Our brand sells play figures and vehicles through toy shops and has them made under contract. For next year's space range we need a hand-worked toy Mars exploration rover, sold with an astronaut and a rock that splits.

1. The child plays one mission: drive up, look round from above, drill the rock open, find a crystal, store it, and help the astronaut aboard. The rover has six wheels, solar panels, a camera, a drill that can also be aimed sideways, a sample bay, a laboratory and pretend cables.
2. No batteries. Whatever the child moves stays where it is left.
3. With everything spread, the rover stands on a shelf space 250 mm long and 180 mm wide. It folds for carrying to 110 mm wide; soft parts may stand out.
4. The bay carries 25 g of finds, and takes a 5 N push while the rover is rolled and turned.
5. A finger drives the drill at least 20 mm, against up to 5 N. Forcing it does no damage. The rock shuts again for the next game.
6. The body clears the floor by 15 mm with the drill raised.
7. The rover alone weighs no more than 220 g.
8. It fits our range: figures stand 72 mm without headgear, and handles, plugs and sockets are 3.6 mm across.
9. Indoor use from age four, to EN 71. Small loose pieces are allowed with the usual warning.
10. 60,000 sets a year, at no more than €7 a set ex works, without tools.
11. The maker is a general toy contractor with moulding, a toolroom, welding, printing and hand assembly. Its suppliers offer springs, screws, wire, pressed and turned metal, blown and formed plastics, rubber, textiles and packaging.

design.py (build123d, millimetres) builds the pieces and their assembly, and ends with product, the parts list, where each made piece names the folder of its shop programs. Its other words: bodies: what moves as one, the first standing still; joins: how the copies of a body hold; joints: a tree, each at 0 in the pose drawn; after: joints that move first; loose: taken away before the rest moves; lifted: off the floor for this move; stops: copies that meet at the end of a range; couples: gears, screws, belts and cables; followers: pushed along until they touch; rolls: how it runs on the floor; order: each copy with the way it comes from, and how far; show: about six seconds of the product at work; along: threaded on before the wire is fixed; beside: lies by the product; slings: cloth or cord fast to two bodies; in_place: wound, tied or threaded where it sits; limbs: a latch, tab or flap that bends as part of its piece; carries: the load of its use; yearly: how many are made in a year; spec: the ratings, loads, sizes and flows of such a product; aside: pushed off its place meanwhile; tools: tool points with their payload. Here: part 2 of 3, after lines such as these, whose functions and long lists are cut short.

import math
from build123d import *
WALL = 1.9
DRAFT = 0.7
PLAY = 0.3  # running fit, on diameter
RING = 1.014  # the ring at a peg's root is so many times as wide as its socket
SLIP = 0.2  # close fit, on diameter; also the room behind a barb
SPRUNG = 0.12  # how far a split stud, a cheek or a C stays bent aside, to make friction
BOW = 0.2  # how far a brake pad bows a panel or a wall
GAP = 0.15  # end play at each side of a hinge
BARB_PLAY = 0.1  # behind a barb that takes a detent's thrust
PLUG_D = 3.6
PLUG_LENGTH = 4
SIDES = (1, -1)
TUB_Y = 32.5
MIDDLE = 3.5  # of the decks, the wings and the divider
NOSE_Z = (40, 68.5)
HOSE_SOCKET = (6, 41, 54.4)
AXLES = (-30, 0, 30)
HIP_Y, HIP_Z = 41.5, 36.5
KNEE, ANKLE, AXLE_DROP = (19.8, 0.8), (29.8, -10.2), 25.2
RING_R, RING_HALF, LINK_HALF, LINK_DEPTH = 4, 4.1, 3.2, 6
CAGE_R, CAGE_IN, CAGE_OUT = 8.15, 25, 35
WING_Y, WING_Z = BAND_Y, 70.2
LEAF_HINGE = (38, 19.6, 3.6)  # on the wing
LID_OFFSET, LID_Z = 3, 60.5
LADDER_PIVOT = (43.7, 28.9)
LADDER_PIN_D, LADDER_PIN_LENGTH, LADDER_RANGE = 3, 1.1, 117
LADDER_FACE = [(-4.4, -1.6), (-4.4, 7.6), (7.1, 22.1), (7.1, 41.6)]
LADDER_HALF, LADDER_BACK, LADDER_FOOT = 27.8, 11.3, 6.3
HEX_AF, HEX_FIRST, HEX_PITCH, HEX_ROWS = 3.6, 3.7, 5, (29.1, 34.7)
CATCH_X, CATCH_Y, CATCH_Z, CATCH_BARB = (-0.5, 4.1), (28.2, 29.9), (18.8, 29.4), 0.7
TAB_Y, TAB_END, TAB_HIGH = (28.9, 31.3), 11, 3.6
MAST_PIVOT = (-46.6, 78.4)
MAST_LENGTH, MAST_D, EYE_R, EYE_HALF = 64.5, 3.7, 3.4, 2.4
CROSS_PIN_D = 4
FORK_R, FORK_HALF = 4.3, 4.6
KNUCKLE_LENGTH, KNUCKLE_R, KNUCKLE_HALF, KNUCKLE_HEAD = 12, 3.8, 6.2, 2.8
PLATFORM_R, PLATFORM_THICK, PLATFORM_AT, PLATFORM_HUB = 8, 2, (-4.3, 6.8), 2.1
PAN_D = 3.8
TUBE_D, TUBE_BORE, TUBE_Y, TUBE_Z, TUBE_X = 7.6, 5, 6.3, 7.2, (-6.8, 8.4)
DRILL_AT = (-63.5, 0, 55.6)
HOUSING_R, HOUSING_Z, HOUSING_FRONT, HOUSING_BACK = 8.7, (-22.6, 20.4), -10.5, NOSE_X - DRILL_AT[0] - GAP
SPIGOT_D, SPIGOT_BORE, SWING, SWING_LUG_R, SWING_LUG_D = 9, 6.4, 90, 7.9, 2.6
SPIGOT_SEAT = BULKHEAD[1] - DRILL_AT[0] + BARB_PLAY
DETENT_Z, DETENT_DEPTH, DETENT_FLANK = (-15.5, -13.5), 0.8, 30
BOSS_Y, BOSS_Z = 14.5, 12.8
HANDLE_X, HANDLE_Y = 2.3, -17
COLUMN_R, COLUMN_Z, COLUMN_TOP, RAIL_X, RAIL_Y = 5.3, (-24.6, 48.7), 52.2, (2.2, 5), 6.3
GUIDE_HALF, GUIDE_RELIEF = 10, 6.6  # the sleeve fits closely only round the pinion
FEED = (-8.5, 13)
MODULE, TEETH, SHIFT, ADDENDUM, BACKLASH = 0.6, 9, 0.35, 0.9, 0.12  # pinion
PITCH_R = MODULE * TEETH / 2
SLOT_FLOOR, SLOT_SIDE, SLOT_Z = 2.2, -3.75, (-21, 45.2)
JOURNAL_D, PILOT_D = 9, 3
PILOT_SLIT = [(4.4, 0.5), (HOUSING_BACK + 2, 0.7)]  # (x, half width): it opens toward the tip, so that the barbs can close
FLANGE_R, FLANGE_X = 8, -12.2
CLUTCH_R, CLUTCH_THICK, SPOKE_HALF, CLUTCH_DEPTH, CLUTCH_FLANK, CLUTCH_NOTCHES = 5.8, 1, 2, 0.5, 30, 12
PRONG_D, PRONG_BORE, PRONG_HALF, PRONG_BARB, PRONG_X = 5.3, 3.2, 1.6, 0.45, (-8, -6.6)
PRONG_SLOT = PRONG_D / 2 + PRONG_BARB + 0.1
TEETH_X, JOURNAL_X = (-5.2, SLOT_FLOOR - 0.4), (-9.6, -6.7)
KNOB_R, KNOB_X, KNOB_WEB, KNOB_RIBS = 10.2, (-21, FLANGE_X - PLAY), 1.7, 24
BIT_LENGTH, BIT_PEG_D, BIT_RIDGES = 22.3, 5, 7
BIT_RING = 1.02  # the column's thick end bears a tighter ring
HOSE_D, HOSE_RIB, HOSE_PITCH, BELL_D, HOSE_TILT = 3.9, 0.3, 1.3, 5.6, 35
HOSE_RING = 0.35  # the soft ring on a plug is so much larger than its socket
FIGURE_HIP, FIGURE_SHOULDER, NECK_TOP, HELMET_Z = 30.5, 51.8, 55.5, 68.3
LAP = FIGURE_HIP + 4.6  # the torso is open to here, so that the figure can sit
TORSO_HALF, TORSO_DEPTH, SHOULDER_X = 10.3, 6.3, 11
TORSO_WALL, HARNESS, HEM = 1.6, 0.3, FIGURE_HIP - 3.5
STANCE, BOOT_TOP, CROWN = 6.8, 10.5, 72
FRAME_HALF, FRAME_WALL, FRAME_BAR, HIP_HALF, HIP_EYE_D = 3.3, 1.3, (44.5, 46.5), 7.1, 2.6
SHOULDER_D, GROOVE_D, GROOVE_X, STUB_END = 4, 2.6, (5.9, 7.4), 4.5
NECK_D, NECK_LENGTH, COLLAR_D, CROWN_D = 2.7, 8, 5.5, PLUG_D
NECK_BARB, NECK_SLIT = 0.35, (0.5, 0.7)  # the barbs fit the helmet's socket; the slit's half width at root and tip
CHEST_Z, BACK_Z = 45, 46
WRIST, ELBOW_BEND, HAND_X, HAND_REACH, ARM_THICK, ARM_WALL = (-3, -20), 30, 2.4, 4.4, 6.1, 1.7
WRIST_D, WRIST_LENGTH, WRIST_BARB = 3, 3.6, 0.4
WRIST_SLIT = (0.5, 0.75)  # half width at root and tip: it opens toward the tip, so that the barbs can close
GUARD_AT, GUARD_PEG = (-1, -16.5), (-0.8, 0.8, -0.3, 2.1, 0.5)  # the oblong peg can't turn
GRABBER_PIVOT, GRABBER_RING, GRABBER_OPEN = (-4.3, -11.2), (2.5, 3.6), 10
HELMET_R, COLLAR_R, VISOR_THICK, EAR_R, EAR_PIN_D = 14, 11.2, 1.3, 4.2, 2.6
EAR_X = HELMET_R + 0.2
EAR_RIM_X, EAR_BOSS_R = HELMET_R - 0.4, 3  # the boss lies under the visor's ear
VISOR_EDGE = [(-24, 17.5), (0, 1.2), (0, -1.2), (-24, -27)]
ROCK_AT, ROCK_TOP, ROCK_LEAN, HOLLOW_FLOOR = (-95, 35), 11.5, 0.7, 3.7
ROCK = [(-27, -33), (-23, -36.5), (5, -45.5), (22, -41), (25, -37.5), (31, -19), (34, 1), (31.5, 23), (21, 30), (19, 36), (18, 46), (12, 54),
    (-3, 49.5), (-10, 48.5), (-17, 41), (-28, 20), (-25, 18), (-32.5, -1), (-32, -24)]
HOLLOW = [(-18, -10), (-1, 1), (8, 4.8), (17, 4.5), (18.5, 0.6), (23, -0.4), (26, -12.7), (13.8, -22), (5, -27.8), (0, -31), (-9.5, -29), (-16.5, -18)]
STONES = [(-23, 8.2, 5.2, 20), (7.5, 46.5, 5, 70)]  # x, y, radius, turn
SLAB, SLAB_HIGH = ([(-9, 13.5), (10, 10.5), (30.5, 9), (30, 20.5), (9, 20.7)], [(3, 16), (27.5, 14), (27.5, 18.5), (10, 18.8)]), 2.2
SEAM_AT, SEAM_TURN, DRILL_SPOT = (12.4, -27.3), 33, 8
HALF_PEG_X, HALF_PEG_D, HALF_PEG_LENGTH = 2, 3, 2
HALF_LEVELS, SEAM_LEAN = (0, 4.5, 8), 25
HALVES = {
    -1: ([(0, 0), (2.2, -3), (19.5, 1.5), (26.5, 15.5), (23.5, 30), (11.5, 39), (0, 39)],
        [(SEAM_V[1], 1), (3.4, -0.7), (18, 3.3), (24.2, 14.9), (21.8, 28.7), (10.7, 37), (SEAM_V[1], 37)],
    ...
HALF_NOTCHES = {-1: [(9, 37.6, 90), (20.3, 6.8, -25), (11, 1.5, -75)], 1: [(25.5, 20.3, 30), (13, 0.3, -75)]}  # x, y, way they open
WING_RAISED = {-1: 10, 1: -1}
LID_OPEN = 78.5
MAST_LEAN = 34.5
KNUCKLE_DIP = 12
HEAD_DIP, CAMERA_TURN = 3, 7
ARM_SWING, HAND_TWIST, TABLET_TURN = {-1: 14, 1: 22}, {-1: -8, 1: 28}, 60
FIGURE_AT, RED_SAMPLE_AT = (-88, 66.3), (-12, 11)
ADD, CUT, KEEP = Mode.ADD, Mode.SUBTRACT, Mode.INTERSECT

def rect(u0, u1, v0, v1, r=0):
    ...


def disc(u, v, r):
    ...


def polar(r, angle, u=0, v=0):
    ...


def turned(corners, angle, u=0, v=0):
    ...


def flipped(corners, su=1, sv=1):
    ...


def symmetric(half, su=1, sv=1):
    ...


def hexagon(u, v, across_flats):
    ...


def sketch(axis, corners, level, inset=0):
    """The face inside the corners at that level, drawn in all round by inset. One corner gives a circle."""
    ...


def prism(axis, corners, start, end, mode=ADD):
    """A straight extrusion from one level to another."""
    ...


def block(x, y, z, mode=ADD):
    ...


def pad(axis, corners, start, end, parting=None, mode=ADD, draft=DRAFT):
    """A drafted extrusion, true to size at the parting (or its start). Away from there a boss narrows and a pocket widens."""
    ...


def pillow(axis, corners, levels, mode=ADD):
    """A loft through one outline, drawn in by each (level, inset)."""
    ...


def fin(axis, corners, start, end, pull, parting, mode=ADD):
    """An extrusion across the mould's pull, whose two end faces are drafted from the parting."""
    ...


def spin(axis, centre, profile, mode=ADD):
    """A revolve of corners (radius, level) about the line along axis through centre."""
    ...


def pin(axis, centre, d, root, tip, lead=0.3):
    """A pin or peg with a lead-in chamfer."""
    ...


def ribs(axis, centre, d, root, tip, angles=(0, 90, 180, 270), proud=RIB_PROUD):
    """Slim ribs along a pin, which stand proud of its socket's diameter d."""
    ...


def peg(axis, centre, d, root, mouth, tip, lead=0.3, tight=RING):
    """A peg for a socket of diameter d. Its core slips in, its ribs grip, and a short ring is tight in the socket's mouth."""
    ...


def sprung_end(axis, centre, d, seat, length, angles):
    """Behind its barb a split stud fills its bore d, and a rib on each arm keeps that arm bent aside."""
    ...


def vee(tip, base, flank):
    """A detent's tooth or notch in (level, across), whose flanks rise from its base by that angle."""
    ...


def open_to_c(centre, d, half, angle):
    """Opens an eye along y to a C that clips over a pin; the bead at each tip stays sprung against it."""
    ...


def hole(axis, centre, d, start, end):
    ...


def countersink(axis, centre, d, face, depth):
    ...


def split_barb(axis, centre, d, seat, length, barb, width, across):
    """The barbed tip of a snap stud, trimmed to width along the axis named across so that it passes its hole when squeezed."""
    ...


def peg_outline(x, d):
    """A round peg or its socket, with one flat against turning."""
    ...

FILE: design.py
# ---------------------------------------------------------------- ladder


def make_ladder():
    """About its pivot, standing shut. Let down to the floor, it is the astronaut's step."""
    (x0, z0), (_, z1), (x1, z2), (_, top) = LADDER_FACE
    thick, inner = 1.8, TUB_Y - WALL
    with BuildPart() as ladder:
        prism("y", LADDER_FACE + [(x1 + thick, top), (x1 + thick, z2 - 0.6), (x0 + thick, z1 - 0.6), (x0 + thick, z0)], -LADDER_HALF + 1,
            LADDER_HALF - 1)
        prism("y", rect(x1 - 0.3, LADDER_BACK - 0.8, top - 2.8, top + 0.2, 1.2), -LADDER_HALF + 1, LADDER_HALF - 1)
        stringer = [(x0 + 0.2, z0 + 0.1), (x0 + 0.2, z1), (x1 + 0.2, z2), (x1 + 0.2, top - 1), (LADDER_BACK, top - 1, 1), (LADDER_BACK, 16.6, 1),
            (LADDER_FOOT, 10.2, 1)]
        fin("y", stringer + [(LADDER_FOOT, -0.6, 0.5)], -0.95, 0.95, "x", x0)
        for side in SIDES:
            fin("y", [(x0 - 0.1, -3.4, 2), (x0 - 0.1, z1), (x1 - 0.4, z2), (x1 - 0.4, top + 0.8, 2), (LADDER_BACK + 0.1, top + 0.8, 2),
                *stringer[5:], (LADDER_FOOT, -3.4, 1)], side * (LADDER_HALF - 1.9), side * LADDER_HALF, "x", x0)
            pin("y", ((x1 + LADDER_BACK) / 2 - 0.2, top - 1.4), 4, side * (LADDER_HALF - 1), side * (LADDER_HALF + 1.4), 0.7)
            pin("y", (0, 0), 5, side * (LADDER_HALF - 1), side * (inner + BOW), 0.5)  # this boss bows the tub's wall, and is the brake
            pin("y", (0, 0), LADDER_PIN_D - SLIP, side * LADDER_HALF, side * (inner + LADDER_PIN_LENGTH), 0.1)
            add([prism("x", hexagon(side * (HEX_FIRST + k * HEX_PITCH), z, HEX_AF), x1 - 1, x1 + thick + 0.1, Mode.PRIVATE) for k in range(5)
                for z in HEX_ROWS], mode=CUT)
            # Sprung catch: its barb hooks behind the tub's lip. The finger tab frees it, and so does a hard pull, by the barb's sloping back
            (c0, c1), (y0, y1), (root, tip), (t0, t1) = CATCH_X, CATCH_Y, CATCH_Z, TAB_Y
            prism("x", flipped([(LADDER_HALF - 1, root - 6), (LADDER_HALF - 0.3, root - 6), (y1, root - 3), (y1, tip), (y0, tip),
                (y0, root, 0.8), (LADDER_HALF - 1, root)], side), c0, c1)
            crest = y1 + CATCH_BARB
            prism("z", flipped([(c1 - 3, y0 + 0.05), (c1 - 3, y1 - 0.05), (c1 - 0.9, crest), (c1 - 0.5, crest), (c1 + SLIP, y1), (6.6, y1), (7.6, t1),
                (TAB_END, t1, 0.6), (TAB_END, t0 + 0.5, 0.6), (6.6, t0), (c1, y0 + 0.05)], sv=side), tip - TAB_HIGH, tip - 0.05)
    return ladder.part


# ---------------------------------------------------------------- mast and camera


def make_mast_foot():
    """About the mast's pivot."""
    seat, cheek = NOSE_Z[1] - MAST_PIVOT[1], EYE_HALF + GAP
    with BuildPart() as foot:
        fin("z", disc(0, 0, 6.2), seat, seat + 1.3, "x", 0)
        pad("x", rect(-FORK_HALF + 0.2, FORK_HALF - 0.2, seat + 0.6, seat + 2.6), -FORK_R + 0.2, FORK_R - 0.2, 0)
        for side in SIDES:
            fin("y", [(-FORK_R, seat + 0.5), (FORK_R, seat + 0.5), (FORK_R, FORK_R, FORK_R), (-FORK_R, FORK_R, FORK_R)], side * cheek,
                side * FORK_HALF, "x", 0)
        prism("y", disc(0, 0, CROSS_PIN_D / 2), -cheek - 0.5, cheek + 0.5)
        pillow("z", peg_outline(0, PLUG_D * RING), [(seat + 0.5, 0), (seat - 0.7, 0), (seat - 1, 0.14), (seat - PLUG_LENGTH, 0.15)])
        ribs("z", (0, 0), PLUG_D, seat + 0.5, seat - PLUG_LENGTH + 0.3, (90, 180, 270))
    return foot.part


def make_mast_rod():
    """From its foot's pivot up along z. Both eyes are C-clips, which come off when pulled or twisted hard."""
    with BuildPart() as rod:
        prism("z", disc(0, 0, MAST_D / 2), 0, MAST_LENGTH)
        for z, angle in ((0, -90), (MAST_LENGTH, 90)):
            prism("y", disc(0, z, EYE_R), -EYE_HALF, EYE_HALF)
            open_to_c((0, z), CROSS_PIN_D, EYE_HALF, angle)
        for angle in (150, 180, 210):
            prism("y", turned(rect(EYE_R - 0.4, EYE_R + 0.45, -0.55, 0.55, 0.25), angle), -EYE_HALF, EYE_HALF)
    return rod.part


def make_knuckle():
    """About the rod's upper eye, reaching toward -x."""
    cheek, r, head = EYE_HALF + GAP, KNUCKLE_R, (-KNUCKLE_LENGTH, 0)
    with BuildPart() as knuckle:
        for side in SIDES:
            fin("y", [(-6.6, -1.7), (-3.2, -r, 1), (r, -r, r), (r, r, r), (-3.2, r, 1), (-6.6, 1.7)], side * cheek, side * KNUCKLE_HALF, "z", 0)
            pin("y", (0, 0), 6, side * (KNUCKLE_HALF - 0.5), side * (KNUCKLE_HALF + 0.8))
        prism("y", disc(0, 0, CROSS_PIN_D / 2), -cheek - 0.5, cheek + 0.5)
        hole("y", (0, 0), 2.2, cheek + 1.8, KNUCKLE_HALF + 2)
        prism("y", rect(-7.4, -5.3, -1.6, 1.6, 0.5), -KNUCKLE_HALF + 0.3, KNUCKLE_HALF - 0.3)
        prism("x", disc(0, 0, 1.5), -6, -KNUCKLE_LENGTH)
        fin("y", disc(*head, EYE_R), -KNUCKLE_HEAD, KNUCKLE_HEAD, "z", 0)
        open_to_c(head, CROSS_PIN_D, KNUCKLE_HEAD, 180)
    return knuckle.part


def make_platform():
    """About its tilt pin."""
    (x, z), cheek = PLATFORM_AT, KNUCKLE_HEAD + GAP
    with BuildPart() as platform:
        spin("z", (x, 0), [(0, z - PLATFORM_HUB), (cheek + 0.5, z - PLATFORM_HUB), (cheek + 0.52, z - 0.1), (PLATFORM_R, z, 0.5),
            (PLATFORM_R, z + PLATFORM_THICK, 0.5), (0, z + PLATFORM_THICK)])
        hole("z", (x, 0), PAN_D, z - 3, z + 3)
        countersink("z", (x, 0), PAN_D, z + PLATFORM_THICK, -0.4)
        for side in SIDES:
            fin("y", [(x - 2.6, z + 0.5), (-1.9, -3.6, 2.8), (3.5, -3.6, 3.2), (3.5, 1.5), (1.4, z + 0.5)], side * cheek, side * (cheek + 2), "x", 0)
        prism("y", disc(0, 0, CROSS_PIN_D / 2), -cheek - 0.5, cheek + 0.5)
    return platform.part


def make_camera():
    """Standing on its platform at z = 0, looking toward -x."""
    (x0, x1), seat = TUBE_X, -PLATFORM_THICK - PLATFORM_HUB - SLIP
    with BuildPart() as camera:
        spin("z", (0, 0), [(0, 0), (3, 0), (PLATFORM_R - 0.8, 0.08), (PLATFORM_R - 0.8, 1.5, 0.5), (0, 1.7)])
        pad("x", symmetric([(1.3, 1), (1.3, TUBE_Z - 3.4, 1), (TUBE_Y - 1.5, TUBE_Z - 2.6), (TUBE_Y - 2.8, TUBE_Z - 0.4), (0.6, TUBE_Z - 1.1)],
            su=-1), -5, 5, 0)
        for side in SIDES:
            y, r = side * TUBE_Y, TUBE_D / 2
            spin("x", (y, TUBE_Z), [(0, x0), (r - 0.08, x0, 0.4), (r, 0), (r - 0.11, x1, 0.4), (0, x1)])
            spin("x", (y, TUBE_Z), [(0, x0 - 1), (TUBE_BORE / 2 + 0.1, x0 - 1), (TUBE_BORE / 2, x0 + 3), (PLUG_D / 2 + 0.05, x0 + 3.3),
                (PLUG_D / 2, 0), (PLUG_D / 2 + 0.12, x1 + 1), (0, x1 + 1)], CUT)
        prism("z", disc(0, 0, (PAN_D - SLIP) / 2), 0.5, seat)
        sprung_end("z", (0, 0), PAN_D, seat, 0.8, (90, 270))
        split_barb("z", (0, 0), PAN_D, seat, -1.4, 0.35, 2.4, "x")
        prism("x", rect(-0.8, 0.8, -8, -0.01), -3, 3, CUT)
    return camera.part


# ---------------------------------------------------------------- drill


def column_section(grow=0):
    """Round in front, with two rails behind that keep it from turning."""
    r, rail, (front, back) = COLUMN_R + grow, RAIL_Y + grow, RAIL_X
    return symmetric([(-r, r, r), (0.2, r), (front - grow, r + 0.03), (front - grow, rail, 0.3), (back + grow, rail, 0.5)], sv=-1)


def column_guide(end):
    """One half of the sleeve, from its middle to that end."""
    relief = symmetric([(-GUIDE_RELIEF, GUIDE_RELIEF, GUIDE_RELIEF), (RAIL_X[1] + 0.3, GUIDE_RELIEF, 0.5)], sv=-1)
    return pad("z", column_section(0.12), 0, end, mode=CUT, draft=0.6) + pad("z", relief, math.copysign(GUIDE_HALF, end), end, mode=CUT, draft=0.6)


def front_pocket(end):
    """Cores the housing's front block from below."""
    return pad("z", rect(HOUSING_FRONT + 2, 0, -4.8, 4.8, 0.5), -7, end, mode=CUT)


def make_drill_housing():
    (z0, z1), r, back, front = HOUSING_Z, HOUSING_R, HOUSING_BACK, HOUSING_FRONT
    with BuildPart() as housing:
        pad("x", rect(-r, r, z0, z1), front, back, 0)
        with BuildPart(mode=KEEP):
            prism("z", symmetric([(-r, r, r), (back - 1.2, r), (back, r - 1.2)], sv=-1), z0 - 1, z1 + 1)
            pad("x", rect(-7, 7, z0 - 1, 0, 0.6), 0, front)
            pad("x", disc(0, 0, 8.3), 0, front)
        # Hose socket on the right
        spin("y", (0, BOSS_Z), [(0, 6), (4, 6), (4, 11.5), (5, 11.5, 0.4), (5, 13.3, 0.4), (3.4, 13.5), (3.2, BOSS_Y), (0, BOSS_Y)])
        # Grab handle on the left, of the standard size
        bar = Wire([Edge.make_line((HANDLE_X, HANDLE_Y, 10), (HANDLE_X, HANDLE_Y, -8)),
            Edge.make_tangent_arc((HANDLE_X, HANDLE_Y, -8), (0, 0, -1), (HANDLE_X, HANDLE_Y + 2.5, -10.5)),
            Edge.make_line((HANDLE_X, HANDLE_Y + 2.5, -10.5), (HANDLE_X, -7.5, -10.5))])
        sweep(sketch("z", disc(HANDLE_X, HANDLE_Y, PLUG_D / 2), 10), bar)
        prism("z", disc(HANDLE_X, HANDLE_Y, 2.9), 9.5, 15.5)
        for z in (8.6, 14.9):
            fin("z", disc(HANDLE_X, HANDLE_Y, 3.7), z, z + 1.8, "x", HANDLE_X)
            block((HANDLE_X - 2.4, HANDLE_X + 2.4), (HANDLE_Y, -7.5), (z + 0.1, z + 1.7))
        pad("x", rect(HANDLE_Y - 1.3, HANDLE_Y + 1.3, 10.8, 14.5), HANDLE_X - 1, HANDLE_X + 4, mode=CUT)  # coring
        # Split spigot, whose sprung ribs keep a slanted drill where it is set, and stop lug
        prism("x", disc(0, 0, (SPIGOT_D - SLIP) / 2), back - 1, SPIGOT_SEAT)
        sprung_end("x", (0, 0), SPIGOT_D, SPIGOT_SEAT, -2.2, (0, 180))
        split_barb("x", (0, 0), SPIGOT_D, SPIGOT_SEAT, 1.8, 0.4, 6, "z")
        pad("x", disc(0, 0, SPIGOT_BORE / 2 - 0.1), back, SPIGOT_SEAT + 3, mode=CUT)
        pad("x", rect(-1.5, 1.5, -6, 6), back + 2, SPIGOT_SEAT + 3, mode=CUT)
        pin("x", (0, SWING_LUG_R), SWING_LUG_D, back - 1, back + 1.1, 0.2)
        # The detent's notch, and beyond each of its two crests a recess in which the tongue lies slack
        floor = back - DETENT_DEPTH - 0.05
        notch = vee(floor, back + 0.1, DETENT_FLANK)
        crest, run = notch[-1][1], notch[-1][1] - 0.2
        prism("z", notch, DETENT_Z[0] - 0.5, DETENT_Z[1] + 0.5, CUT)
        for side in SIDES:
            prism("z", flipped([(back + 0.1, crest), (floor, crest + run), (floor, r + 1), (back + 0.1, r + 1)], sv=side), DETENT_Z[0] - 0.5, -8, CUT)
        # Guide for the column, and bearings for the pinion
        column_guide(z1 + 1)
        column_guide(z0 - 1)
        front_pocket(z0 - 1)
        spin("x", (0, 0), [(0, front - 0.1), (JOURNAL_D / 2 + 0.4, front - 0.1), *[(JOURNAL_D / 2, x) for x in JOURNAL_X],
            (JOURNAL_D / 2 - 0.06, -4), (0, -4)], CUT)
        hole("x", (0, 0), PILOT_D + SLIP, 0, back + 1)
        hole("y", (0, BOSS_Z), PLUG_D, 5, BOSS_Y + 1)
    return housing.part


def rack_side():
    """The toothed side of the column's slot, in (y, z), with a gap at z = 0."""
    pitch, datum, lean = math.pi * MODULE, PITCH_R + SHIFT * MODULE, math.tan(math.radians(20))
    tip, root, half = ADDENDUM * MODULE, 1.2 * MODULE, pitch / 4 + BACKLASH / 4
    gaps = range(math.ceil(SLOT_Z[0] / pitch) + 1, math.floor(SLOT_Z[1] / pitch))
    return [(datum + dy, k * pitch + way * (half - dy * lean)) for k in gaps for way, dy in ((-1, -tip), (-1, root), (1, root), (1, -tip))]


def make_column():
    (z0, z1), stop = COLUMN_Z, PILOT_D / 2
    teeth = rack_side()
    with BuildPart() as column:
        prism("z", column_section(), z0, z1)
        prism("z", symmetric([(9, 4.6), (3.3, 4.5), (3.3, 3.4), (4.6, 2.2, 2)], sv=-1), z0 - 1, z1 + 1, CUT)
        pad("x", rect(-9, 9, z0, z1), -COLUMN_R - 1, RAIL_X[1] + 1, RAIL_X[0] + 0.6, KEEP)
        spin("z", (0, 0), [(0, z1 - 1), (3.9, z1 - 1), (3.9, COLUMN_TOP - 1), (3, COLUMN_TOP), (0, COLUMN_TOP)])
        pad("x", [(SLOT_SIDE, SLOT_Z[1]), (SLOT_SIDE, SLOT_Z[0]), (teeth[0][0], SLOT_Z[0]), *teeth, (teeth[-1][0], SLOT_Z[1])], SLOT_FLOOR,
            -COLUMN_R - 0.5, mode=CUT, draft=0.6)
        block((-COLUMN_R, -2.8), (-COLUMN_R, SLOT_SIDE + 0.5), (SLOT_Z[0] - 0.07, SLOT_Z[1] + 0.07), CUT)  # a land on the slot's lip
        # The pinion's pilot runs in this slot, whose ends stop the feed
        prism("x", rect(-stop - 0.45, stop + 0.45, -FEED[1] - stop, -FEED[0] + stop), 0, RAIL_X[1] + 1, CUT)
        hole("z", (0, 0), PLUG_D, SLOT_Z[1] - 1, COLUMN_TOP + 1)
        hole("z", (0, 0), BIT_PEG_D, z0 - 1, SLOT_Z[0] + 0.01)
    return column.part


def pinion_outline():
    """Involute teeth in (y, z), with a tooth toward the rack."""
    alpha = math.radians(20)
    base, tip, root = PITCH_R * math.cos(alpha), PITCH_R + (ADDENDUM + SHIFT) * MODULE, PITCH_R + (SHIFT - 1.3) * MODULE
    thick = (math.pi / 2 + 2 * SHIFT * math.tan(alpha) - BACKLASH / 2 / MODULE) / TEETH + math.tan(alpha) - alpha
    flank = [(root, thick)] + [(r, thick - math.tan(a := math.acos(base / r)) + a) for r in (base + (tip - base) * k / 4 for k in range(5))]
    return [polar(r, 360 * k / TEETH + way * math.degrees(a)) for k in range(TEETH) for way in (-1, 1) for r, a in flank[::-way]]


def make_pinion():
    face, back, teeth, seat, r = FLANGE_X, HOUSING_FRONT - GAP, TEETH_X, HOUSING_BACK + GAP, (JOURNAL_D - SLIP) / 2
    with BuildPart() as pinion:
        # The flange is a thin ring on two spokes. Each free half carries a tooth and is a spring of the clutch
        spin("x", (0, 0), [(CLUTCH_R, face), (FLANGE_R, face), (FLANGE_R, face + CLUTCH_THICK), (CLUTCH_R, face + CLUTCH_THICK)])
        block((face, back), (-CLUTCH_R - 1.4, CLUTCH_R + 1.4), (-SPOKE_HALF, SPOKE_HALF))
        for side in SIDES:
            prism("z", vee(KNOB_X[1] - CLUTCH_DEPTH, face + 0.05, CLUTCH_FLANK), side * (CLUTCH_R + 0.2), side * (FLANGE_R - 0.2))
        spin("x", (0, 0), [(0, face), (r + 0.15, face), (r + 0.15, back), *[(r, x) for x in JOURNAL_X], (r - 0.1, teeth[0]), (0, teeth[0])])
        pad("x", pinion_outline(), teeth[0] - 0.1, teeth[1], draft=0.6)
        # The split pilot's sprung ribs give the drag that holds the column up
        prism("x", disc(0, 0, PILOT_D / 2), 0, seat)
        sprung_end("x", (0, 0), PILOT_D + SLIP, seat, -1.6, (90, 270))
        split_barb("x", (0, 0), PILOT_D, seat, 1.6, 0.5, 1.8, "y")
        prism("y", symmetric(PILOT_SLIT, sv=-1), -3, 3, CUT)
        # The knob's socket; a slot across its foot leaves a shoulder all round for the barbs
        pad("x", disc(0, 0, PRONG_D / 2), PRONG_X[1] + 0.1, face - 1, mode=CUT, draft=0.5)
        block((PRONG_X[0] - BARB_PLAY, PRONG_X[1] + 0.1), (-PRONG_SLOT, PRONG_SLOT), (-r - 1, r + 1), CUT)
    return pinion.part


def make_knob():
    x0, x1 = KNOB_X
    floor = x1 - KNOB_WEB
    with BuildPart() as knob:
        spin("x", (0, 0), [(0, x1), (KNOB_R - 0.3, x1, 0.5), (KNOB_R - 0.2, floor), (KNOB_R - 0.5, x0, 0.7), (8.1, x0, 0.5), (7.8, floor, 0.8),
            (0, floor)])
        add([loft([sketch("x", turned(rect(9, r, -w, w, 0.3), 360 * k / KNOB_RIBS), x)
            for x, r, w in ((floor, KNOB_R + 0.3, 0.65), (x0 + 0.9, KNOB_R + 0.05, 0.55))], ruled=True, mode=Mode.PRIVATE)
            for k in range(KNOB_RIBS)])
        # The notches drive the pinion's two teeth, which click over at about 45 N mm, before gear or detent give way
        notch = prism("z", vee(x1 - CLUTCH_DEPTH - 0.02, x1 + 0.1, CLUTCH_FLANK), CLUTCH_R - 0.2, KNOB_R + 1, Mode.PRIVATE)
        add([Rot(360 * k / CLUTCH_NOTCHES, 0, 0) * notch for k in range(CLUTCH_NOTCHES)], mode=CUT)
        # Two barbed prongs only keep the knob on, and turn freely behind the pinion's shoulder
        add(prism("x", disc(0, 0, (PRONG_D - SLIP) / 2), x1 - 0.5, PRONG_X[0], Mode.PRIVATE)
            & block((x0, 0), (-PRONG_HALF, PRONG_HALF), (-KNOB_R, KNOB_R), Mode.PRIVATE))
        split_barb("x", (0, 0), PRONG_D, PRONG_X[0], PRONG_X[1] - PRONG_X[0], PRONG_BARB, 2 * PRONG_HALF, "y")
        block((x1, 0), (-PRONG_D, PRONG_D), (-1, 1), CUT)
        hole("x", (0, 0), PRONG_BORE, floor - 1, 0)
        hole("x", (0, 0), 4.4, floor - 1, floor + 0.5)
    return knob.part


def make_bit():
    """Down from the column's lower end; hollow from its peg. Its point is one smooth cone, which wedges the rock open."""
    pitch, first = 2.1, -4.4
    ridges = [p for k in range(BIT_RIDGES) for p in ((2.65 - 0.03 * k, first - pitch * k), (3.7 - 0.05 * k, first - pitch * (k + 0.5), 0.7))]
    with BuildPart() as bit:
        spin("z", (0, 0), [(0, 0), (3.7, 0), (3.7, -2.4, 0.4), (2.8, -3), *ridges, (0.7, -BIT_LENGTH, 0.5), (0, -BIT_LENGTH)])
        peg("z", (0, 0), BIT_PEG_D, -1, 0, 3.4, tight=BIT_RING)
        pad("z", disc(0, 0, 1.1), -17, 4, mode=CUT, draft=1)
    return bit.part


# ---------------------------------------------------------------- hoses


def hose_line(points, start, end):
    return Edge.make_spline([Vector(*p) for p in points], [Vector(*start), Vector(*end)], scale=False)

def ribbed_hose(points, start, end):
    """A soft ribbed cord along a curve, with a bell and a standard plug at each end."""
    line = hose_line(points, start, end)
    length = line.length
    count = 2 * round((length - 12) / HOSE_PITCH)
    bell = [(0, BELL_D), (3, BELL_D), (5.2, HOSE_D + 0.4)]
    stations = bell + [(6 + (length - 12) * k / count, HOSE_D - 2 * HOSE_RIB * (1 - k % 2)) for k in range(count + 1)] + [(length - s, d)
        for s, d in bell[::-1]]
    rings, across = [], Vector(*start).cross(line.tangent_at(0.5)).normalized()
    for s, d in stations:
        way = line.tangent_at(min(s / length, 1))
        across = (across - way * across.dot(way)).normalized()
        rings.append((Plane(line.position_at(min(s / length, 1)), across, way), d))
    plug = [(0.01, PLUG_D + 0.1), (2, PLUG_D + 0.1), (2.3, PLUG_D + HOSE_RING), (2.9, PLUG_D + HOSE_RING), (PLUG_LENGTH, PLUG_D - 0.6)]
    rings = [(rings[0][0].offset(-s), d) for s, d in plug[::-1]] + rings + [(rings[-1][0].offset(s), d) for s, d in plug]
    loft([Face(Wire.make_circle(d / 2, seat)) for seat, d in rings], ruled=True, clean=False)


def hose_seat(side):
    x, y, z = HOSE_SOCKET
    return Pos(x, side * y, z) * Rot(-side * HOSE_TILT, 0, 0)


def leg_hose_path(side):
    """From the side wall's socket round to the rear leg's knee, about its first plug: its points, and its way at each end."""
    x, y, z = HOSE_SOCKET
    knee = (AXLES[2] + RING_HALF, HIP_Y + KNEE[0], HIP_Z + KNEE[1])
    route = [(x, y, z), (9, 46.4, z), (19, 48.6, z), (35, 50.5, z), (49, 54, 51.5), (53.5, 58, 44.5), (46, 60.9, 38.3), knee]
    points = [tuple((hose_seat(side).inverse() * Pos(p[0], side * p[1], p[2])).position) for p in route]
    out, up = polar(1, HOSE_TILT)
    return points, (0, side * out, up), (-1, 0, 0)


def drill_hose_path():
    route = [(0, COLUMN_TOP), (0, 58), (0.5, 62.5), (2.5, 65.3), (5.8, 65.7), (8.8, 63.4), (11.2, 59), (15, 50.5), (23.6, 34), (29.5, 21),
        (25.5, 14), (BOSS_Y, BOSS_Z)]
    return [(0, y, z) for y, z in route], (0, 0, 1), (0, -1, 0)


def make_leg_hose(side):
    with BuildPart() as hose:
        ribbed_hose(*leg_hose_path(side))
    return hose.part


def make_right_hose():
    return make_leg_hose(1)


def make_left_hose():
    return make_leg_hose(-1)


def make_drill_hose():
    with BuildPart() as hose:
        ribbed_hose(*drill_hose_path())
    return hose.part


# ---------------------------------------------------------------- rock and samples


def crack(points, width=0.7):
    """A V-shaped crack along the points, which lie on the surface."""
    for a, b in zip(map(Vector, points), map(Vector, points[1:])):
        along, up = (b - a).normalized(), Vector(0, 0, 1)
        across, middle = along.cross(up).normalized() * width, (a + b) / 2
        mouth = [p + up * z for z in (0.2, 1.5) for p in (a - along * 0.8, middle + across, b + along * 0.8, middle - across)]
        ConvexPolyhedron([tuple(p) for p in (*mouth, a + along * 0.3 - up * 0.7, b - along * 0.3 - up * 0.7)], align=None, mode=CUT)


def stone(x, y, level, r, high, turn, mode=ADD):
    """A faceted lump that narrows upward."""
    foot = [(*polar(r * f, turn + a, x, y), level) for a, f in ((0, 1), (65, 0.9), (130, 1.05), (185, 0.85), (245, 1), (305, 0.9))]
    top = [(*polar(r * 0.55, turn + a, x, y), level + high * f) for a, f in ((25, 0.8), (110, 1), (200, 0.75), (290, 0.9))]
    ConvexPolyhedron(foot + top, align=None, mode=mode)


def make_rock_plate():
    """A shell, open underneath, with a hollow for the sample."""
    skin = 1.7
    with BuildPart() as plate:
        pillow("z", ROCK, [(0, -ROCK_LEAN), (ROCK_TOP, 0)])
        pillow("z", ROCK, [(-1, skin - ROCK_LEAN), (ROCK_TOP - skin, skin)], CUT)
        pillow("z", HOLLOW, [(HOLLOW_FLOOR - skin, 1.3 - skin), (ROCK_TOP - 0.5, -skin)])
        pillow("z", HOLLOW, [(HOLLOW_FLOOR, 1.4), (ROCK_TOP + 0.1, 0)], CUT)
        for x, y, r, turn in STONES:
            stone(x, y, ROCK_TOP - 0.3, r, 3.6, turn)
            stone(x, y, ROCK_TOP - skin - 0.1, r - 1.8, 3, turn, CUT)
        for rise, mode in ((0, ADD), (-skin, CUT)):
            ConvexPolyhedron([(*p, ROCK_TOP + z + rise) for ring, z in zip(SLAB, (-0.1, SLAB_HIGH)) for p in ring], align=None, mode=mode)
        # The pocket for the halves' pegs
        reach, half = HALF_PEG_X + HALF_PEG_D / 2 + SLIP, HALF_PEG_D / 2 + PLAY
        pocket, floor = turned(rect(-reach, reach, -half, half, 1.5), SEAM_TURN, *SEAM_AT), ROCK_TOP - HALF_PEG_LENGTH - SLIP
        pillow("z", pocket, [(floor - 1.2, -1.2), (ROCK_TOP - 0.5, -1.4)])
        pad("z", pocket, floor, ROCK_TOP + 1, mode=CUT)
        # A worn facet on the front edge, and cracks
        (x0, y0), (x1, y1) = ROCK[1:3]
        ConvexPolyhedron([(x0, y0 + 1.4, ROCK_TOP + 0.1), (x0 + 22, y0 - 5.4, ROCK_TOP + 0.1), (x0, y0 - 1.5, ROCK_TOP + 0.1),
            (x0 + 21, y0 - 9, ROCK_TOP + 0.1), (x0 + 1, y0 - 0.9, ROCK_TOP - 1.2), (x0 + 21, y0 - 7.3, ROCK_TOP - 1.6)], align=None, mode=CUT)
        for points in ([(-31, -9), (-26, -4), (-17, 0.5)], [(-25.5, -6.5), (-19.5, -6.8)], [(19, -26), (23, -25.5), (24.5, -28.5)],
            [(-22, 17.5), (-13, 16.2)], [(-15, 27), (-10, 29.5), (-7, 35)]):
            crack([(*p, ROCK_TOP) for p in points])
    return plate.part


def make_rock_half(side, cracks):
    """A faceted cap, hollow underneath, on that side of the seam."""
    rings, seat = [flipped(ring, side) for ring in HALVES[side]], (side * HALF_PEG_X, 0)
    with BuildPart() as half:
        ConvexPolyhedron([(*p, z) for ring, z in zip(rings, HALF_LEVELS) for p in ring], align=None)
        x, y = (sum(v) / len(v) for v in zip(*rings[1]))
        hollow = ConvexPolyhedron([(x + (p[0] - x) * f, y + (p[1] - y) * f, z) for ring, z, f in zip(rings, (-0.5, 3.2, 6), (0.86, 0.85, 0.88))
            for p in ring], align=None, mode=Mode.PRIVATE)
        for x, y, angle in HALF_NOTCHES[side]:
            notch = flipped(turned([(0, 0), (5, -5), (5, 5)], angle, x, y), side)
            pillow("z", notch, [(-1, 0), (9, -0.8)], CUT)
            hollow -= pillow("z", notch, [(-1, -1.5), (9, -2.3)], Mode.PRIVATE)
        add(hollow - pad("z", disc(*seat, HALF_PEG_D / 2 + 0.2), 9, -1, mode=Mode.PRIVATE), mode=CUT)
        pin("z", seat, HALF_PEG_D, 0.1, -HALF_PEG_LENGTH, 0.4)
        for points in cracks:
            crack(points)
    return half.part


def make_left_rock_half():
    return make_rock_half(-1, [[(-4, 18.4, 8), (-9.2, 16.8, 8), (-12.3, 12.2, 8)],
        [(-15, 13, 8), (-17.9, 11.8, 8), (-19.9, 8.4, 5.6)], [(-10.7, 34.7, 5.3), (-10.6, 29.5, 7.1)], [(-7, 1, 5.3), (-6.5, 3.6, 8), (-7.5, 8, 8)]])


def make_right_rock_half():
    return make_rock_half(1, [[(14.8, 17.1, 8), (11.1, 13.6, 8), (4.6, 15.3, 8)], [(11.5, 9, 8), (11.3, 5.8, 8), (10.3, 2.3, 6.2), (11.3, 0.3, 4.7)],
        [(25.5, 17.8, 5.3), (22.3, 16.2, 6.7)]])


def crystal(x, y, angle, length, width, high):
    """A prism with blunt points that lies on its flat side."""
    side = [(u, way * v * width / 2, z * high) for u in (0, length) for way in SIDES for v, z in ((1, 0), (0.92, 0.55), (0.4, 1))]
    tips = [(u, way * (0.6 - 0.3 * z), z * high) for u in (-0.45 * width, length + 0.45 * width) for way in SIDES for z in (0, 0.35)]
    ConvexPolyhedron([(*turned([p[:2]], angle, x, y)[0], p[2]) for p in side + tips], align=None)


def make_red_sample():
    with BuildPart() as sample:
        for prism_at in ((7, 8, -92, 18, 4.8, 4.4), (10.4, 5, -86, 12, 4, 3.4), (6, 9.5, 196, 15, 4.8, 4.3), (3, 5.2, 203, 9, 4, 3.5),
            (6.2, 11.5, 170, 5, 3.6, 3)):
            crystal(*prism_at)
    return sample.part


def make_amber_sample():
    with BuildPart() as sample:
        for x, y, r, high, turn in ((-3.5, 1.5, 3.6, 7.5, 0), (1, 3.4, 3.3, 6.4, 40), (4.6, 0, 3.4, 5.5, 75), (-0.6, -3, 3.3, 6, 15),
            (-5, -3, 2.9, 4.6, 50), (2.6, -4.6, 2.2, 3.2, 100), (-0.6, 0, 5.8, 5, 10)):
            stone(x, y, 0, r, high, turn)
        stone(-0.6, 0, -0.2, 3.6, 2.6, 10, CUT)
    return sample.part


# ---------------------------------------------------------------- astronaut


def make_torso():
    """A shell, open below, whose side cheeks keep the frame's eyes on the hip pins."""
    w, d, skin = TORSO_HALF, TORSO_DEPTH, TORSO_WALL
    rows = [(HEM, w, d + 0.3), (36, w - 0.15, d + 0.15), (36.4, w - 0.4, d - 0.05), (NECK_TOP - skin, w - 1.1, d - 0.3), (NECK_TOP, w - 2.6, d - 1.6)]
    with BuildPart() as torso:
        loft([sketch("z", rect(-x, x, -y, y, 2.2), z) for z, x, y in rows], ruled=True)
        prism("x", disc(0, FIGURE_SHOULDER, 3.4), -SHOULDER_X, SHOULDER_X)
        prism("y", disc(0, CHEST_Z, 3.4), 0, -d - HARNESS)
        prism("y", disc(0, BACK_Z, 3.4), 0, d)
        # Belt, buckle and braces in relief
        pad("z", rect(-w + 1.6, w - 1.6, -d - 0.6, 0, 0.8), LAP, LAP + 2.4, draft=2)
        pad("z", rect(-2.4, 2.4, -d - 0.95, 0, 0.3), LAP, LAP + 2.8, draft=2)
        for x0, x1, top in ((-7, -4.6, NECK_TOP - skin), (-3.5, 3.5, CHEST_Z), (4.6, 7, NECK_TOP - skin)):
            pad("z", rect(x0, x1, -d - HARNESS, 0), LAP + 1, top)
        loft([sketch("z", rect(-x, x, -y, y, 0.8), z) for z, x, y in ((HEM - 1, w - skin, d - 1.4), (36, w - skin - 0.15, d - 1.55),
            (NECK_TOP - skin, w - 1.2 - skin, d - 0.3 - skin))], ruled=True, mode=CUT)
        prism("y", [(-w + skin - 0.1, HEM - 1), (w - skin + 0.1, HEM - 1), (w - skin - 0.1, LAP + 0.01, 1), (-w + skin + 0.1, LAP + 0.01, 1)], -d - 2,
            d + 2, CUT)
        hole("z", (0, 0), COLLAR_D, NECK_TOP - 2, NECK_TOP + 1)
        hole("x", (0, FIGURE_SHOULDER), SHOULDER_D, -12, 12)
        hole("y", (0, CHEST_Z), PLUG_D, 0, -d - 1)
        hole("y", (0, BACK_Z), PLUG_D, 0, d + 1)
    return torso.part


def fork_slot():
    """The slot, open upward, that takes the groove of an arm's stub."""
    r, ceiling = (GROOVE_D + 0.1) / 2, NECK_TOP - TORSO_WALL
    return symmetric([(r, FIGURE_SHOULDER - r, r - 0.02), (r, ceiling - 0.7), (r + 0.6, ceiling + 0.3)], su=-1)


def make_inner_frame():
    """Its eyes are sprung over the hip pins. Pushed up into the torso, its forks take the arms' grooves and its stud the head."""
    (bar, deck), ceiling, seat = FRAME_BAR, NECK_TOP - TORSO_WALL, NECK_TOP + NECK_LENGTH + SLIP
    eye, fork, cheek = HIP_HALF + GAP, GROOVE_X[0] - SPRUNG, TORSO_HALF - TORSO_WALL - 0.04
    with BuildPart() as frame:
        # Each fork stays bent outward by its arm's stub, and so draws that arm against the torso
        half = [(fork, bar, 0.8), (eye, LAP - 1), (eye, HEM), (eye + FRAME_WALL, HEM), (eye + FRAME_WALL, LAP - 1), (fork + FRAME_WALL, bar),
            (fork + FRAME_WALL, ceiling - 0.1), (fork, ceiling - 0.1), (fork, deck, 0.6)]
        pad("y", symmetric(half, su=-1), -FRAME_HALF, FRAME_HALF, 0, draft=0.5)
        prism("x", rect(-FRAME_HALF - 0.05, FRAME_HALF + 0.05, HEM + 0.1, 99, FRAME_HALF), -12, 12, KEEP)
        for side in SIDES:
            prism("x", fork_slot(), side * STUB_END, side * 9, CUT)
            # The torso's cheek keeps this boss pressed on the hips
            prism("x", disc(0, FIGURE_HIP, 2.6), side * (HIP_HALF - SPRUNG), side * cheek)
        hole("x", (0, FIGURE_HIP), HIP_EYE_D, -12, 12)
        # The neck: a shoulder under the torso's roof, a collar that is tight in its hole, and a split stud
        pad("y", rect(-3.7, 3.7, deck - 0.5, ceiling), -0.9, 0.9, 0)
        prism("z", disc(0, 0, (NECK_D - SLIP) / 2), ceiling - 0.2, seat)
        peg("z", (0, 0), COLLAR_D, ceiling - 0.3, ceiling, NECK_TOP - 0.1, 0.2)
        sprung_end("z", (0, 0), NECK_D, seat, -1.2, (0, 180))
        split_barb("z", (0, 0), NECK_D, seat, 1.8, NECK_BARB, 1.8, "y")
        prism("y", symmetric([(NECK_SLIT[0], NECK_TOP + 3, 0.45), (NECK_SLIT[1], seat + 1.9)], su=-1), -4, 4, CUT)
        prism("y", rect(-0.75, 0.75, deck + 0.3, ceiling - 0.5, 0.7), -4, 4, CUT)
    return frame.part


def make_trousers():
    """Both legs in one, hollow behind."""
    thigh, waist = TORSO_HALF - 1.85, HEM - 0.3
    with BuildPart() as trousers:
        half = [(0.6, 27.2), (2.3, 26, 2), (STANCE - 3.6, BOOT_TOP - 3), (STANCE + 3.6, BOOT_TOP - 3), (STANCE + 3.8, 19, 6), (thigh, 23.4),
            (thigh, LAP - 0.2, 2.2)]
        pillow("y", symmetric(half, su=-1), [(-4.5, 2), (-3.8, 0.8), (-2.4, 0.15), (0, 0), (2.4, 0.15), (3.9, 0.7)])
        block((-20, 20), (-9, 9), (0, BOOT_TOP), CUT)
        pad("y", rect(-HIP_HALF + 1.7, HIP_HALF - 1.7, 28.7, LAP - 1.8), -2.6, 5, mode=CUT)
        for side in SIDES:
            pad("y", rect(side * HIP_HALF, side * 12, waist, LAP + 1), -6, 6, 0, CUT)  # room for the frame
            pad("y", flipped([(STANCE - 2, BOOT_TOP + 1.7), (STANCE + 2, BOOT_TOP + 1.7), (STANCE + 2.1, 18.4), (thigh - 1.7, 23),
                (thigh - 1.7, waist - 1.6), (HIP_HALF - 1.7, waist - 0.8), (HIP_HALF - 1.7, 27.2), (3.8, 27.2)], side), -2.6, 5, mode=CUT)
            pillow("y", [(side * (STANCE - 0.2) + u, 19 + v) for u, v in ((-2.2, 0), (-1.2, -2.2), (1.2, -2.2), (2.2, 0), (1.2, 2.2), (-1.2, 2.2))],
                [(-3.6, 0), (-5, 0.4)])
            pad("y", flipped(rect(STANCE + 2.9, STANCE + 4.3, 15.5, 21, 0.4), side), -2.2, 2.2, 0)  # side pocket
            peg("z", (side * STANCE, 0), PLUG_D, BOOT_TOP + 1, BOOT_TOP, BOOT_TOP - PLUG_LENGTH)
            pin("x", (0, FIGURE_HIP), HIP_EYE_D - SLIP, side * (HIP_HALF - 1), side * (HIP_HALF + FRAME_WALL), 0.15)
    return trousers.part


def make_boot():
    with BuildPart() as boot:
        pillow("z", [(-4.2, -9.6, 3.6), (4.2, -9.6, 3.6), (4.2, 4.8, 3.4), (-4.2, 4.8, 3.4)],
            [(0, 0), (1.3, 0.05), (1.5, 0.3), (3.3, 0.6), (4.5, 1.6), (4.9, 2.8)])
        pad("z", rect(-3.8, 3.8, -4.3, 4.3, 2.8), 1.6, BOOT_TOP)
        for k in range(3):
            pad("z", rect(-2.3, 2.3, -6.3 + 0.65 * k, -3, 0.8), 3, 5.6 + 1.2 * k, draft=3 + k)
        pad("z", rect(-2.4, 2.4, -2.9, 2.9, 1.6), BOOT_TOP - PLUG_LENGTH + 0.5, -1, mode=CUT)
        pad("z", rect(-2, 2, -7.6, 0, 1.6), 2.8, -1, mode=CUT)
        hole("z", (0, 0), PLUG_D, 5, BOOT_TOP + 1)
    return boot.part


def arm_hollow():
    """Its square end is the seat of the hand's barbs."""
    reach = WRIST_D / 2 + WRIST_BARB + 0.1
    return [(-2.1, -2.3), (-0.7, -11), *turned([(-reach, WRIST_LENGTH), (reach, WRIST_LENGTH)], -ELBOW_BEND, *WRIST), (3.4, -12), (2.6, -2.3)]


def make_arm(side):
    """Hanging from its shoulder; hollow on the inner side."""
    cuff = turned([(-3.2, -3), (3.2, -3)], -ELBOW_BEND, *WRIST)
    wrist = Location((HAND_X, *WRIST), (-ELBOW_BEND, 0, 0))
    with BuildPart() as arm:
        pillow("x", [(-4.2, 4.2, 4), (-3.9, -4), (-2.4, -11, 3), *cuff, (5.4, -12.5, 5), (4.2, 4.2, 4)],
            [(0, 0.6), (1, 0.12), (HAND_X, 0), (4, 0.25), (5.3, 0.9), (ARM_THICK, 2)])
        for y, z in ((0, -0.6), (1.1, -9)):  # pads on shoulder and elbow
            pillow("x", hexagon(y, z, 4.4), [(ARM_THICK - 1.2, -0.3), (ARM_THICK + 0.4, 0.3)])
        add(wrist * prism("z", rect(-9, 9, -9, 9), -9, 0, Mode.PRIVATE), mode=CUT)
        add(wrist * prism("z", disc(0, 0, WRIST_D / 2), -1, WRIST_LENGTH + 0.5, Mode.PRIVATE), mode=CUT)
        pad("x", arm_hollow(), ARM_THICK - ARM_WALL, -1, mode=CUT)
        # The shoulder's stub, grooved for the frame's fork
        r, (head, journal), end = (SHOULDER_D - SLIP) / 2, (x - SHOULDER_X for x in GROOVE_X), STUB_END - SHOULDER_X
        spin("x", (0, 0), [(0, 1), (r, 1), (r, journal), (GROOVE_D / 2, journal), (GROOVE_D / 2, head), (r, head), (r, end + 0.3),
            (r - 0.3, end), (0, end)])
        prism("x", turned(rect(*GUARD_PEG), -ELBOW_BEND, *GUARD_AT), ARM_THICK - ARM_WALL - 0.2, ARM_THICK + 1, CUT)
        if side < 0:
            mirror(about=Plane.YZ, mode=Mode.REPLACE)
    return arm.part


def make_left_arm():
    return make_arm(1)


def make_right_arm():
    return make_arm(-1)


def make_hand():
    """A C that clips on a standard handle along y; the wrist is up."""
    with BuildPart() as hand:
        pad("y", disc(0, 0, 3), -2, 2, 0)
        spin("z", (0, 0), [(0, 2), (1.7, 2), (1.9, HAND_REACH), (0, HAND_REACH)])
        # The split stud snaps into the arm, and its sprung ribs keep the wrist's pose
        seat, nose, (root, tip) = HAND_REACH + WRIST_LENGTH + GAP, 1.3, WRIST_SLIT
        prism("z", disc(0, 0, (WRIST_D - SLIP) / 2), HAND_REACH - 1, seat)
        sprung_end("z", (0, 0), WRIST_D, seat, -0.9, (0, 180))
        split_barb("z", (0, 0), WRIST_D, seat, nose, WRIST_BARB, 1.8, "y")
        prism("y", symmetric([(root, HAND_REACH - 0.4, 0.45), (tip, seat + nose + 0.1)], su=-1), -3, 3, CUT)
        open_to_c((0, 0), PLUG_D, 2, -90)
    return hand.part


def make_arm_guard():
    """A shield over the back of the hand, about its peg."""
    with BuildPart() as guard:
        pillow("x", [(-2.8, 2.6, 2.2), (-3.8, -6), (-3, -11.8, 2.6), (3, -11.8, 2.6), (3.8, -6), (2.8, 2.6, 2.2)],
            [(0, 0), (0.9, 0.1), (1.6, 0.7), (2, 1.9)])
        pillow("x", rect(*GUARD_PEG), [(0.5, -0.03), (-0.8, -0.03), (-1, 0.08), (0.1 - ARM_WALL, 0.12)])
        ribs("x", (0, sum(GUARD_PEG[2:4]) / 2), 2 * GUARD_PEG[1], 0.5, 0.1 - ARM_WALL, (0, 180))
    return guard.part


def make_head():
    """From the neck up. The hole in its crown takes the helmet, and its floor the neck's barbs."""
    top = CROWN - NECK_TOP
    with BuildPart() as head:
        spin("z", (0, 0), [(0, 0), (7.9, 0), (7.7, top, 4.6), (0, top)])
        spin("z", (0, 0), [(3.3, -1), (6.3, -1), (6.1, top - 3.6), (3.7, top - 2)], CUT)
        spin("z", (0, 0), [(0, -1), (NECK_D / 2 + 0.6, -1), (NECK_D / 2 + 0.1, 0.5), (NECK_D / 2, NECK_LENGTH), (CROWN_D / 2 - 0.05, NECK_LENGTH),
            (CROWN_D / 2, top), (CROWN_D / 2, top + 1), (0, top + 1)], CUT)
    return head.part


def face_opening(end):
    return pad("y", rect(-8, 8, -8, 6, 3.5), -3, end, mode=CUT)


def make_helmet():
    r, collar, socket = HELMET_R, NECK_TOP + 0.2 - HELMET_Z, CROWN - HELMET_Z
    with BuildPart() as helmet:
        Sphere(r, rotation=(0, 0, 90))
        block((-20, 20), (-20, 20), (collar, -20), CUT)
        spin("z", (0, 0), [(0, collar), (COLLAR_R - 0.2, collar, 0.3), (COLLAR_R, -7), (0, -7)])
        fin("x", [(0.5, 10), (0.8, r + 1.3, 0.4), (6.5, r - 0.3, 2), (10.1, 9.6), (9, 8)], -3, 3, "z", 8)
        # The visor stays sprung against these bosses, behind each of which runs a rim
        fin("x", disc(0, 0, EAR_BOSS_R), -EAR_X - SPRUNG, EAR_X + SPRUNG, "z", 0)
        fin("x", [(-1.5, 0), (EAR_R + 2, 0), (EAR_R + 2, EAR_R + 2, EAR_R), (-1.5, EAR_R + 1.6, 1)], -EAR_RIM_X, EAR_RIM_X, "z", 0)
        for side in SIDES:
            pin("x", (0, 0), EAR_PIN_D - SLIP, side * r, side * (EAR_X + 1.6), 0.3)
        spin("z", (0, 0), [(0, collar - 1), (10, collar - 1), (9.75, 7), (7, 10), (2.7, 11.5), (2.6, socket), (0, socket)], CUT)
        peg("z", (0, 0), CROWN_D, socket + 0.5, socket, socket - PLUG_LENGTH)
        pad("z", disc(0, 0, CROWN_D / 2 - 1.1), r - 2, socket - PLUG_LENGTH - 1, mode=CUT)
        face_opening(-r - 1)
    return helmet.part


def ear_room(end):
    """The drafted room between the visor's ears. It is full width only round the helmet's bosses, so that each ear keeps a wall to hang on."""
    half, front = EAR_R + 0.5, -EAR_BOSS_R - SLIP
    rims, bosses = (pad("y", rect(-x, x, -half, half), -half, end, mode=Mode.PRIVATE, draft=-DRAFT) for x in (EAR_RIM_X + GAP, EAR_X))
    reach = half + 0.2
    return rims + (bosses & prism("x", symmetric([(front, reach, reach), (end + 1, reach)], sv=-1), -20, 20, Mode.PRIVATE))


def make_visor():
    r = HELMET_R + 0.25
    with BuildPart() as visor:
        Sphere(r + VISOR_THICK, rotation=(0, 0, 90))
        prism("x", VISOR_EDGE, -20, 20, KEEP)
        Sphere(r, rotation=(0, 0, 90), mode=CUT)
        prism("z", disc(0, 0, COLLAR_R + 0.2), 0, -20, CUT)
        for side in SIDES:
            spin("x", (0, 0), flipped([(0, r - 0.2), (EAR_R + 0.4, r - 0.2), (EAR_R + 0.3, r + 1.7, 0.8), (0, r + 1.7)], sv=side))
        add(ear_room(EAR_R + 1), mode=CUT)
        hole("x", (0, 0), EAR_PIN_D, -20, 20)  # the eyes go through
    return visor.part


def make_chest_unit():
    """About its peg, against the chest."""
    with BuildPart() as unit:
        pad("y", [(-7.6, 3.6, 0.5), (-7.6, -1.8), (-6.5, -5.8, 0.5), (2, -5.8), (8.4, -4.4, 0.5), (8.4, 1.8, 0.5), (6, 1.8), (6, 5.6, 0.5),
            (-2, 5.6), (-2, 3.6)], 0, -1.1)
        pillow("y", rect(-1.6, 2.8, -6.2, 10.2, 1.9), [(0, 0), (-2.4, 0.05), (-3.5, 0.6), (-4, 1.5)])
        for z in (3.2, 4.6, 6):
            pillow("y", rect(-1.9, 3.1, z - 0.45, z + 0.45), [(-0.2, 0), (-4.3, 0.15)])
        for z in (-1.4, 0.6, 2.6):
            pillow("y", rect(-7.2, -2.6, z - 0.8, z + 0.8), [(-0.5, 0), (-2.8, 0.25)])
        pillow("y", rect(-6.2, -2.6, -5.2, -3.6), [(-0.5, 0), (-2.4, 0.25)])
        spin("y", (5.6, -1.4), [(0, -0.5), (2.6, -0.5), (2.5, -3.2, 0.4), (1.5, -3.2), (1.3, -2), (0, -2)])
        peg("y", (0, 0), PLUG_D, -0.5, 0, 2.6)
        pad("y", disc(0, 0, 0.7), -2, 3, mode=CUT)
    return unit.part


def make_backpack():
    """About its peg; hollow toward the back that carries it."""
    with BuildPart() as pack:
        pillow("y", rect(-7.6, 7.6, -8.5, 8.8, 2.4), [(0, 0), (5.6, 0.15), (6.8, 1.2)])
        pad("y", rect(-6.1, 6.1, -7, 7.3, 1), 5.2, -1, mode=CUT)
        pad("y", disc(0, 0, 2.3), 5.6, 0)
        peg("y", (0, 0), PLUG_D, 1, 0, -2.6)
        pad("y", disc(0, 0, 0.7), 5, -3, mode=CUT)
    return pack.part


def make_grabber():
    """About its grip, which lies along y; the jaws point down. It works like a clothes peg."""
    (y, z), (bore, ring), gap = GRABBER_PIVOT, GRABBER_RING, 0.5
    teeth = [p for k in range(5) for p in ((y - 1.2, -29 + 2.6 * k), (y - gap, -27.7 + 2.6 * k))]
    with BuildPart() as grabber:
        pad("x", disc(y, z, ring), -3.5, 3.5, 0)
        # Grip, handle and fixed jaw
        pin("y", (0, 0), PLUG_D, 5.5, -2.3)
        pad("x", [(3.6, 1.6, 0.5), (3.6, -5), (y + 3.8, z + 2), (y + 3, z + 0.5), (y + 2, z - 3), (6.4, -14.5, 0.4), (5.8, -5),
            (5.8, 1.6, 0.5)], -2.4, 2.4, 0)
        pad("x", [(4.3, -6.6), (4.6, -12.8), (0.8, -12.8), (0.8, -9.8)], -3, 3, 0, CUT)
        pad("x", [(y + gap + 0.6, z - 2), (y + gap + 0.6, -33), (-1, -33), (-0.8, z - 1)], -2.7, 2.7, 0)
        # Thumb lever and moving jaw
        pad("x", [(y - 3.9, 4.4, 0.6), (y - 5.2, z + 1), (y - 3.3, -16), (y - 3.1, -33), (y - 1.2, -33), *teeth, (y - 1.2, z - 2), (y - 3, z),
            (y - 3.4, z + 1.8), (y - 2.1, 4.4, 0.6)], -2.7, 2.7, 0)
        for side in SIDES:
            # A jaw's tip has a lead-in, and a strip on its back
            pad("x", turned(flipped([(3.5, -30.5), (3.5, -35.5), (2.4, -37.5), (1.6, -37.5), (gap, -35), (gap, -30.5)], side), 0, y), -3.6, 3.6, 0)
            pad("x", turned(flipped([(2.5, -17), (3.9, -17), (4, -34.5), (2.5, -34.5)], side), 0, y), -1.9, 1.9, 0)
        # A barrel and a ridge across the lever's back, and a strip for the thumb
        pad("x", disc(y - 4.3, z - 1.6, 1.5), -3.5, 3.5, 0)
        pad("x", disc(y - 4.7, z + 1.3, 0.9), -3.1, 3.1, 0)
        pad("x", [(y - 3.6, 3.7), (y - 4.5, 3.7), (y - 5.4, z + 3.6), (y - 4.5, z + 3.6)], -1.9, 1.9, 0)
        pad("x", disc(y, z, bore), -4, 4, 0, CUT)
        pad("x", rect(y - gap, y + gap, z - ring - 0.5, z), -4, 4, 0, CUT)
    return grabber.part


def make_tablet():
    """About its grip, which lies along y."""
    frame = rect(-4.4, 8.6, -21, -4.2, 0.8)
    with BuildPart() as tablet:
        pin("y", (0, 0), PLUG_D, 0, 2.8)
        pin("y", (0, 0), PLUG_D, 0, -5)
        pad("x", rect(-4.2, -2.3, -5, 0), -1.4, 1.4, 0)
        pad("x", frame, -1.7, 1.7, 0)
        for face in SIDES:
            pillow("x", frame, [(face * 1.8, 1.1), (face * 0.9, 1.4)], CUT)
    return tablet.part


# ---------------------------------------------------------------- places

LEGS = [(side, x) for side in (-1, 1) for x in AXLES]
HIPS = [Pos(x, side * HIP_Y, HIP_Z) * Rot(0, 0, 90 - 90 * side) for side, x in LEGS]
WHEELS = [hip * Pos(0, CAGE_OUT, -AXLE_DROP) * Rot(-90, 0, 0) for hip in HIPS]
WINGS = {side: Pos(MIDDLE, side * WING_Y, WING_Z) * Rot(side * WING_RAISED[side], 0, 0) for side in SIDES}
LEAVES = {side: WINGS[side] * Pos(LEAF_HINGE[0], side * LEAF_HINGE[1], LEAF_HINGE[2]) for side in SIDES}
BAY_LID = Pos(MIDDLE - LID_OFFSET, 0, LID_Z) * Rot(0, LID_OPEN, 0)
ROOF = Pos(MIDDLE + LID_OFFSET, 0, LID_Z) * Rot(0, 0, 180)
LADDER = Pos(LADDER_PIVOT[0], 0, LADDER_PIVOT[1])
FOOT = Pos(MAST_PIVOT[0], 0, MAST_PIVOT[1])
MAST = FOOT * Rot(0, MAST_LEAN, 0)
KNUCKLE = MAST * Pos(0, 0, MAST_LENGTH) * Rot(0, -MAST_LEAN - KNUCKLE_DIP, 0)
PLATFORM = KNUCKLE * Pos(-KNUCKLE_LENGTH, 0, 0) * Rot(0, KNUCKLE_DIP - HEAD_DIP, 0)
CAMERA = PLATFORM * Pos(PLATFORM_AT[0], 0, PLATFORM_AT[1] + PLATFORM_THICK) * Rot(0, 0, CAMERA_TURN)
DRILL = Pos(*DRILL_AT)

FIGURE = Pos(*FIGURE_AT, ROCK_TOP)
SHOULDERS = {side: FIGURE * Pos(side * SHOULDER_X, 0, FIGURE_SHOULDER) * Rot(-ARM_SWING[side], 0, 0) for side in SIDES}
FOREARMS = {side: SHOULDERS[side] * Pos(side * HAND_X, *WRIST) * Rot(-ELBOW_BEND, 0, 0) for side in SIDES}
HANDS = {side: FOREARMS[side] * Pos(0, 0, -HAND_REACH) * Rot(0, 0, HAND_TWIST[side]) for side in SIDES}
GUARDS = {side: SHOULDERS[side] * Pos(side * ARM_THICK, *GUARD_AT) * Rot(-ELBOW_BEND, 0, 0) * Rot(0, 0, 90 - 90 * side) for side in SIDES}
HELMET = FIGURE * Pos(0, 0, HELMET_Z)
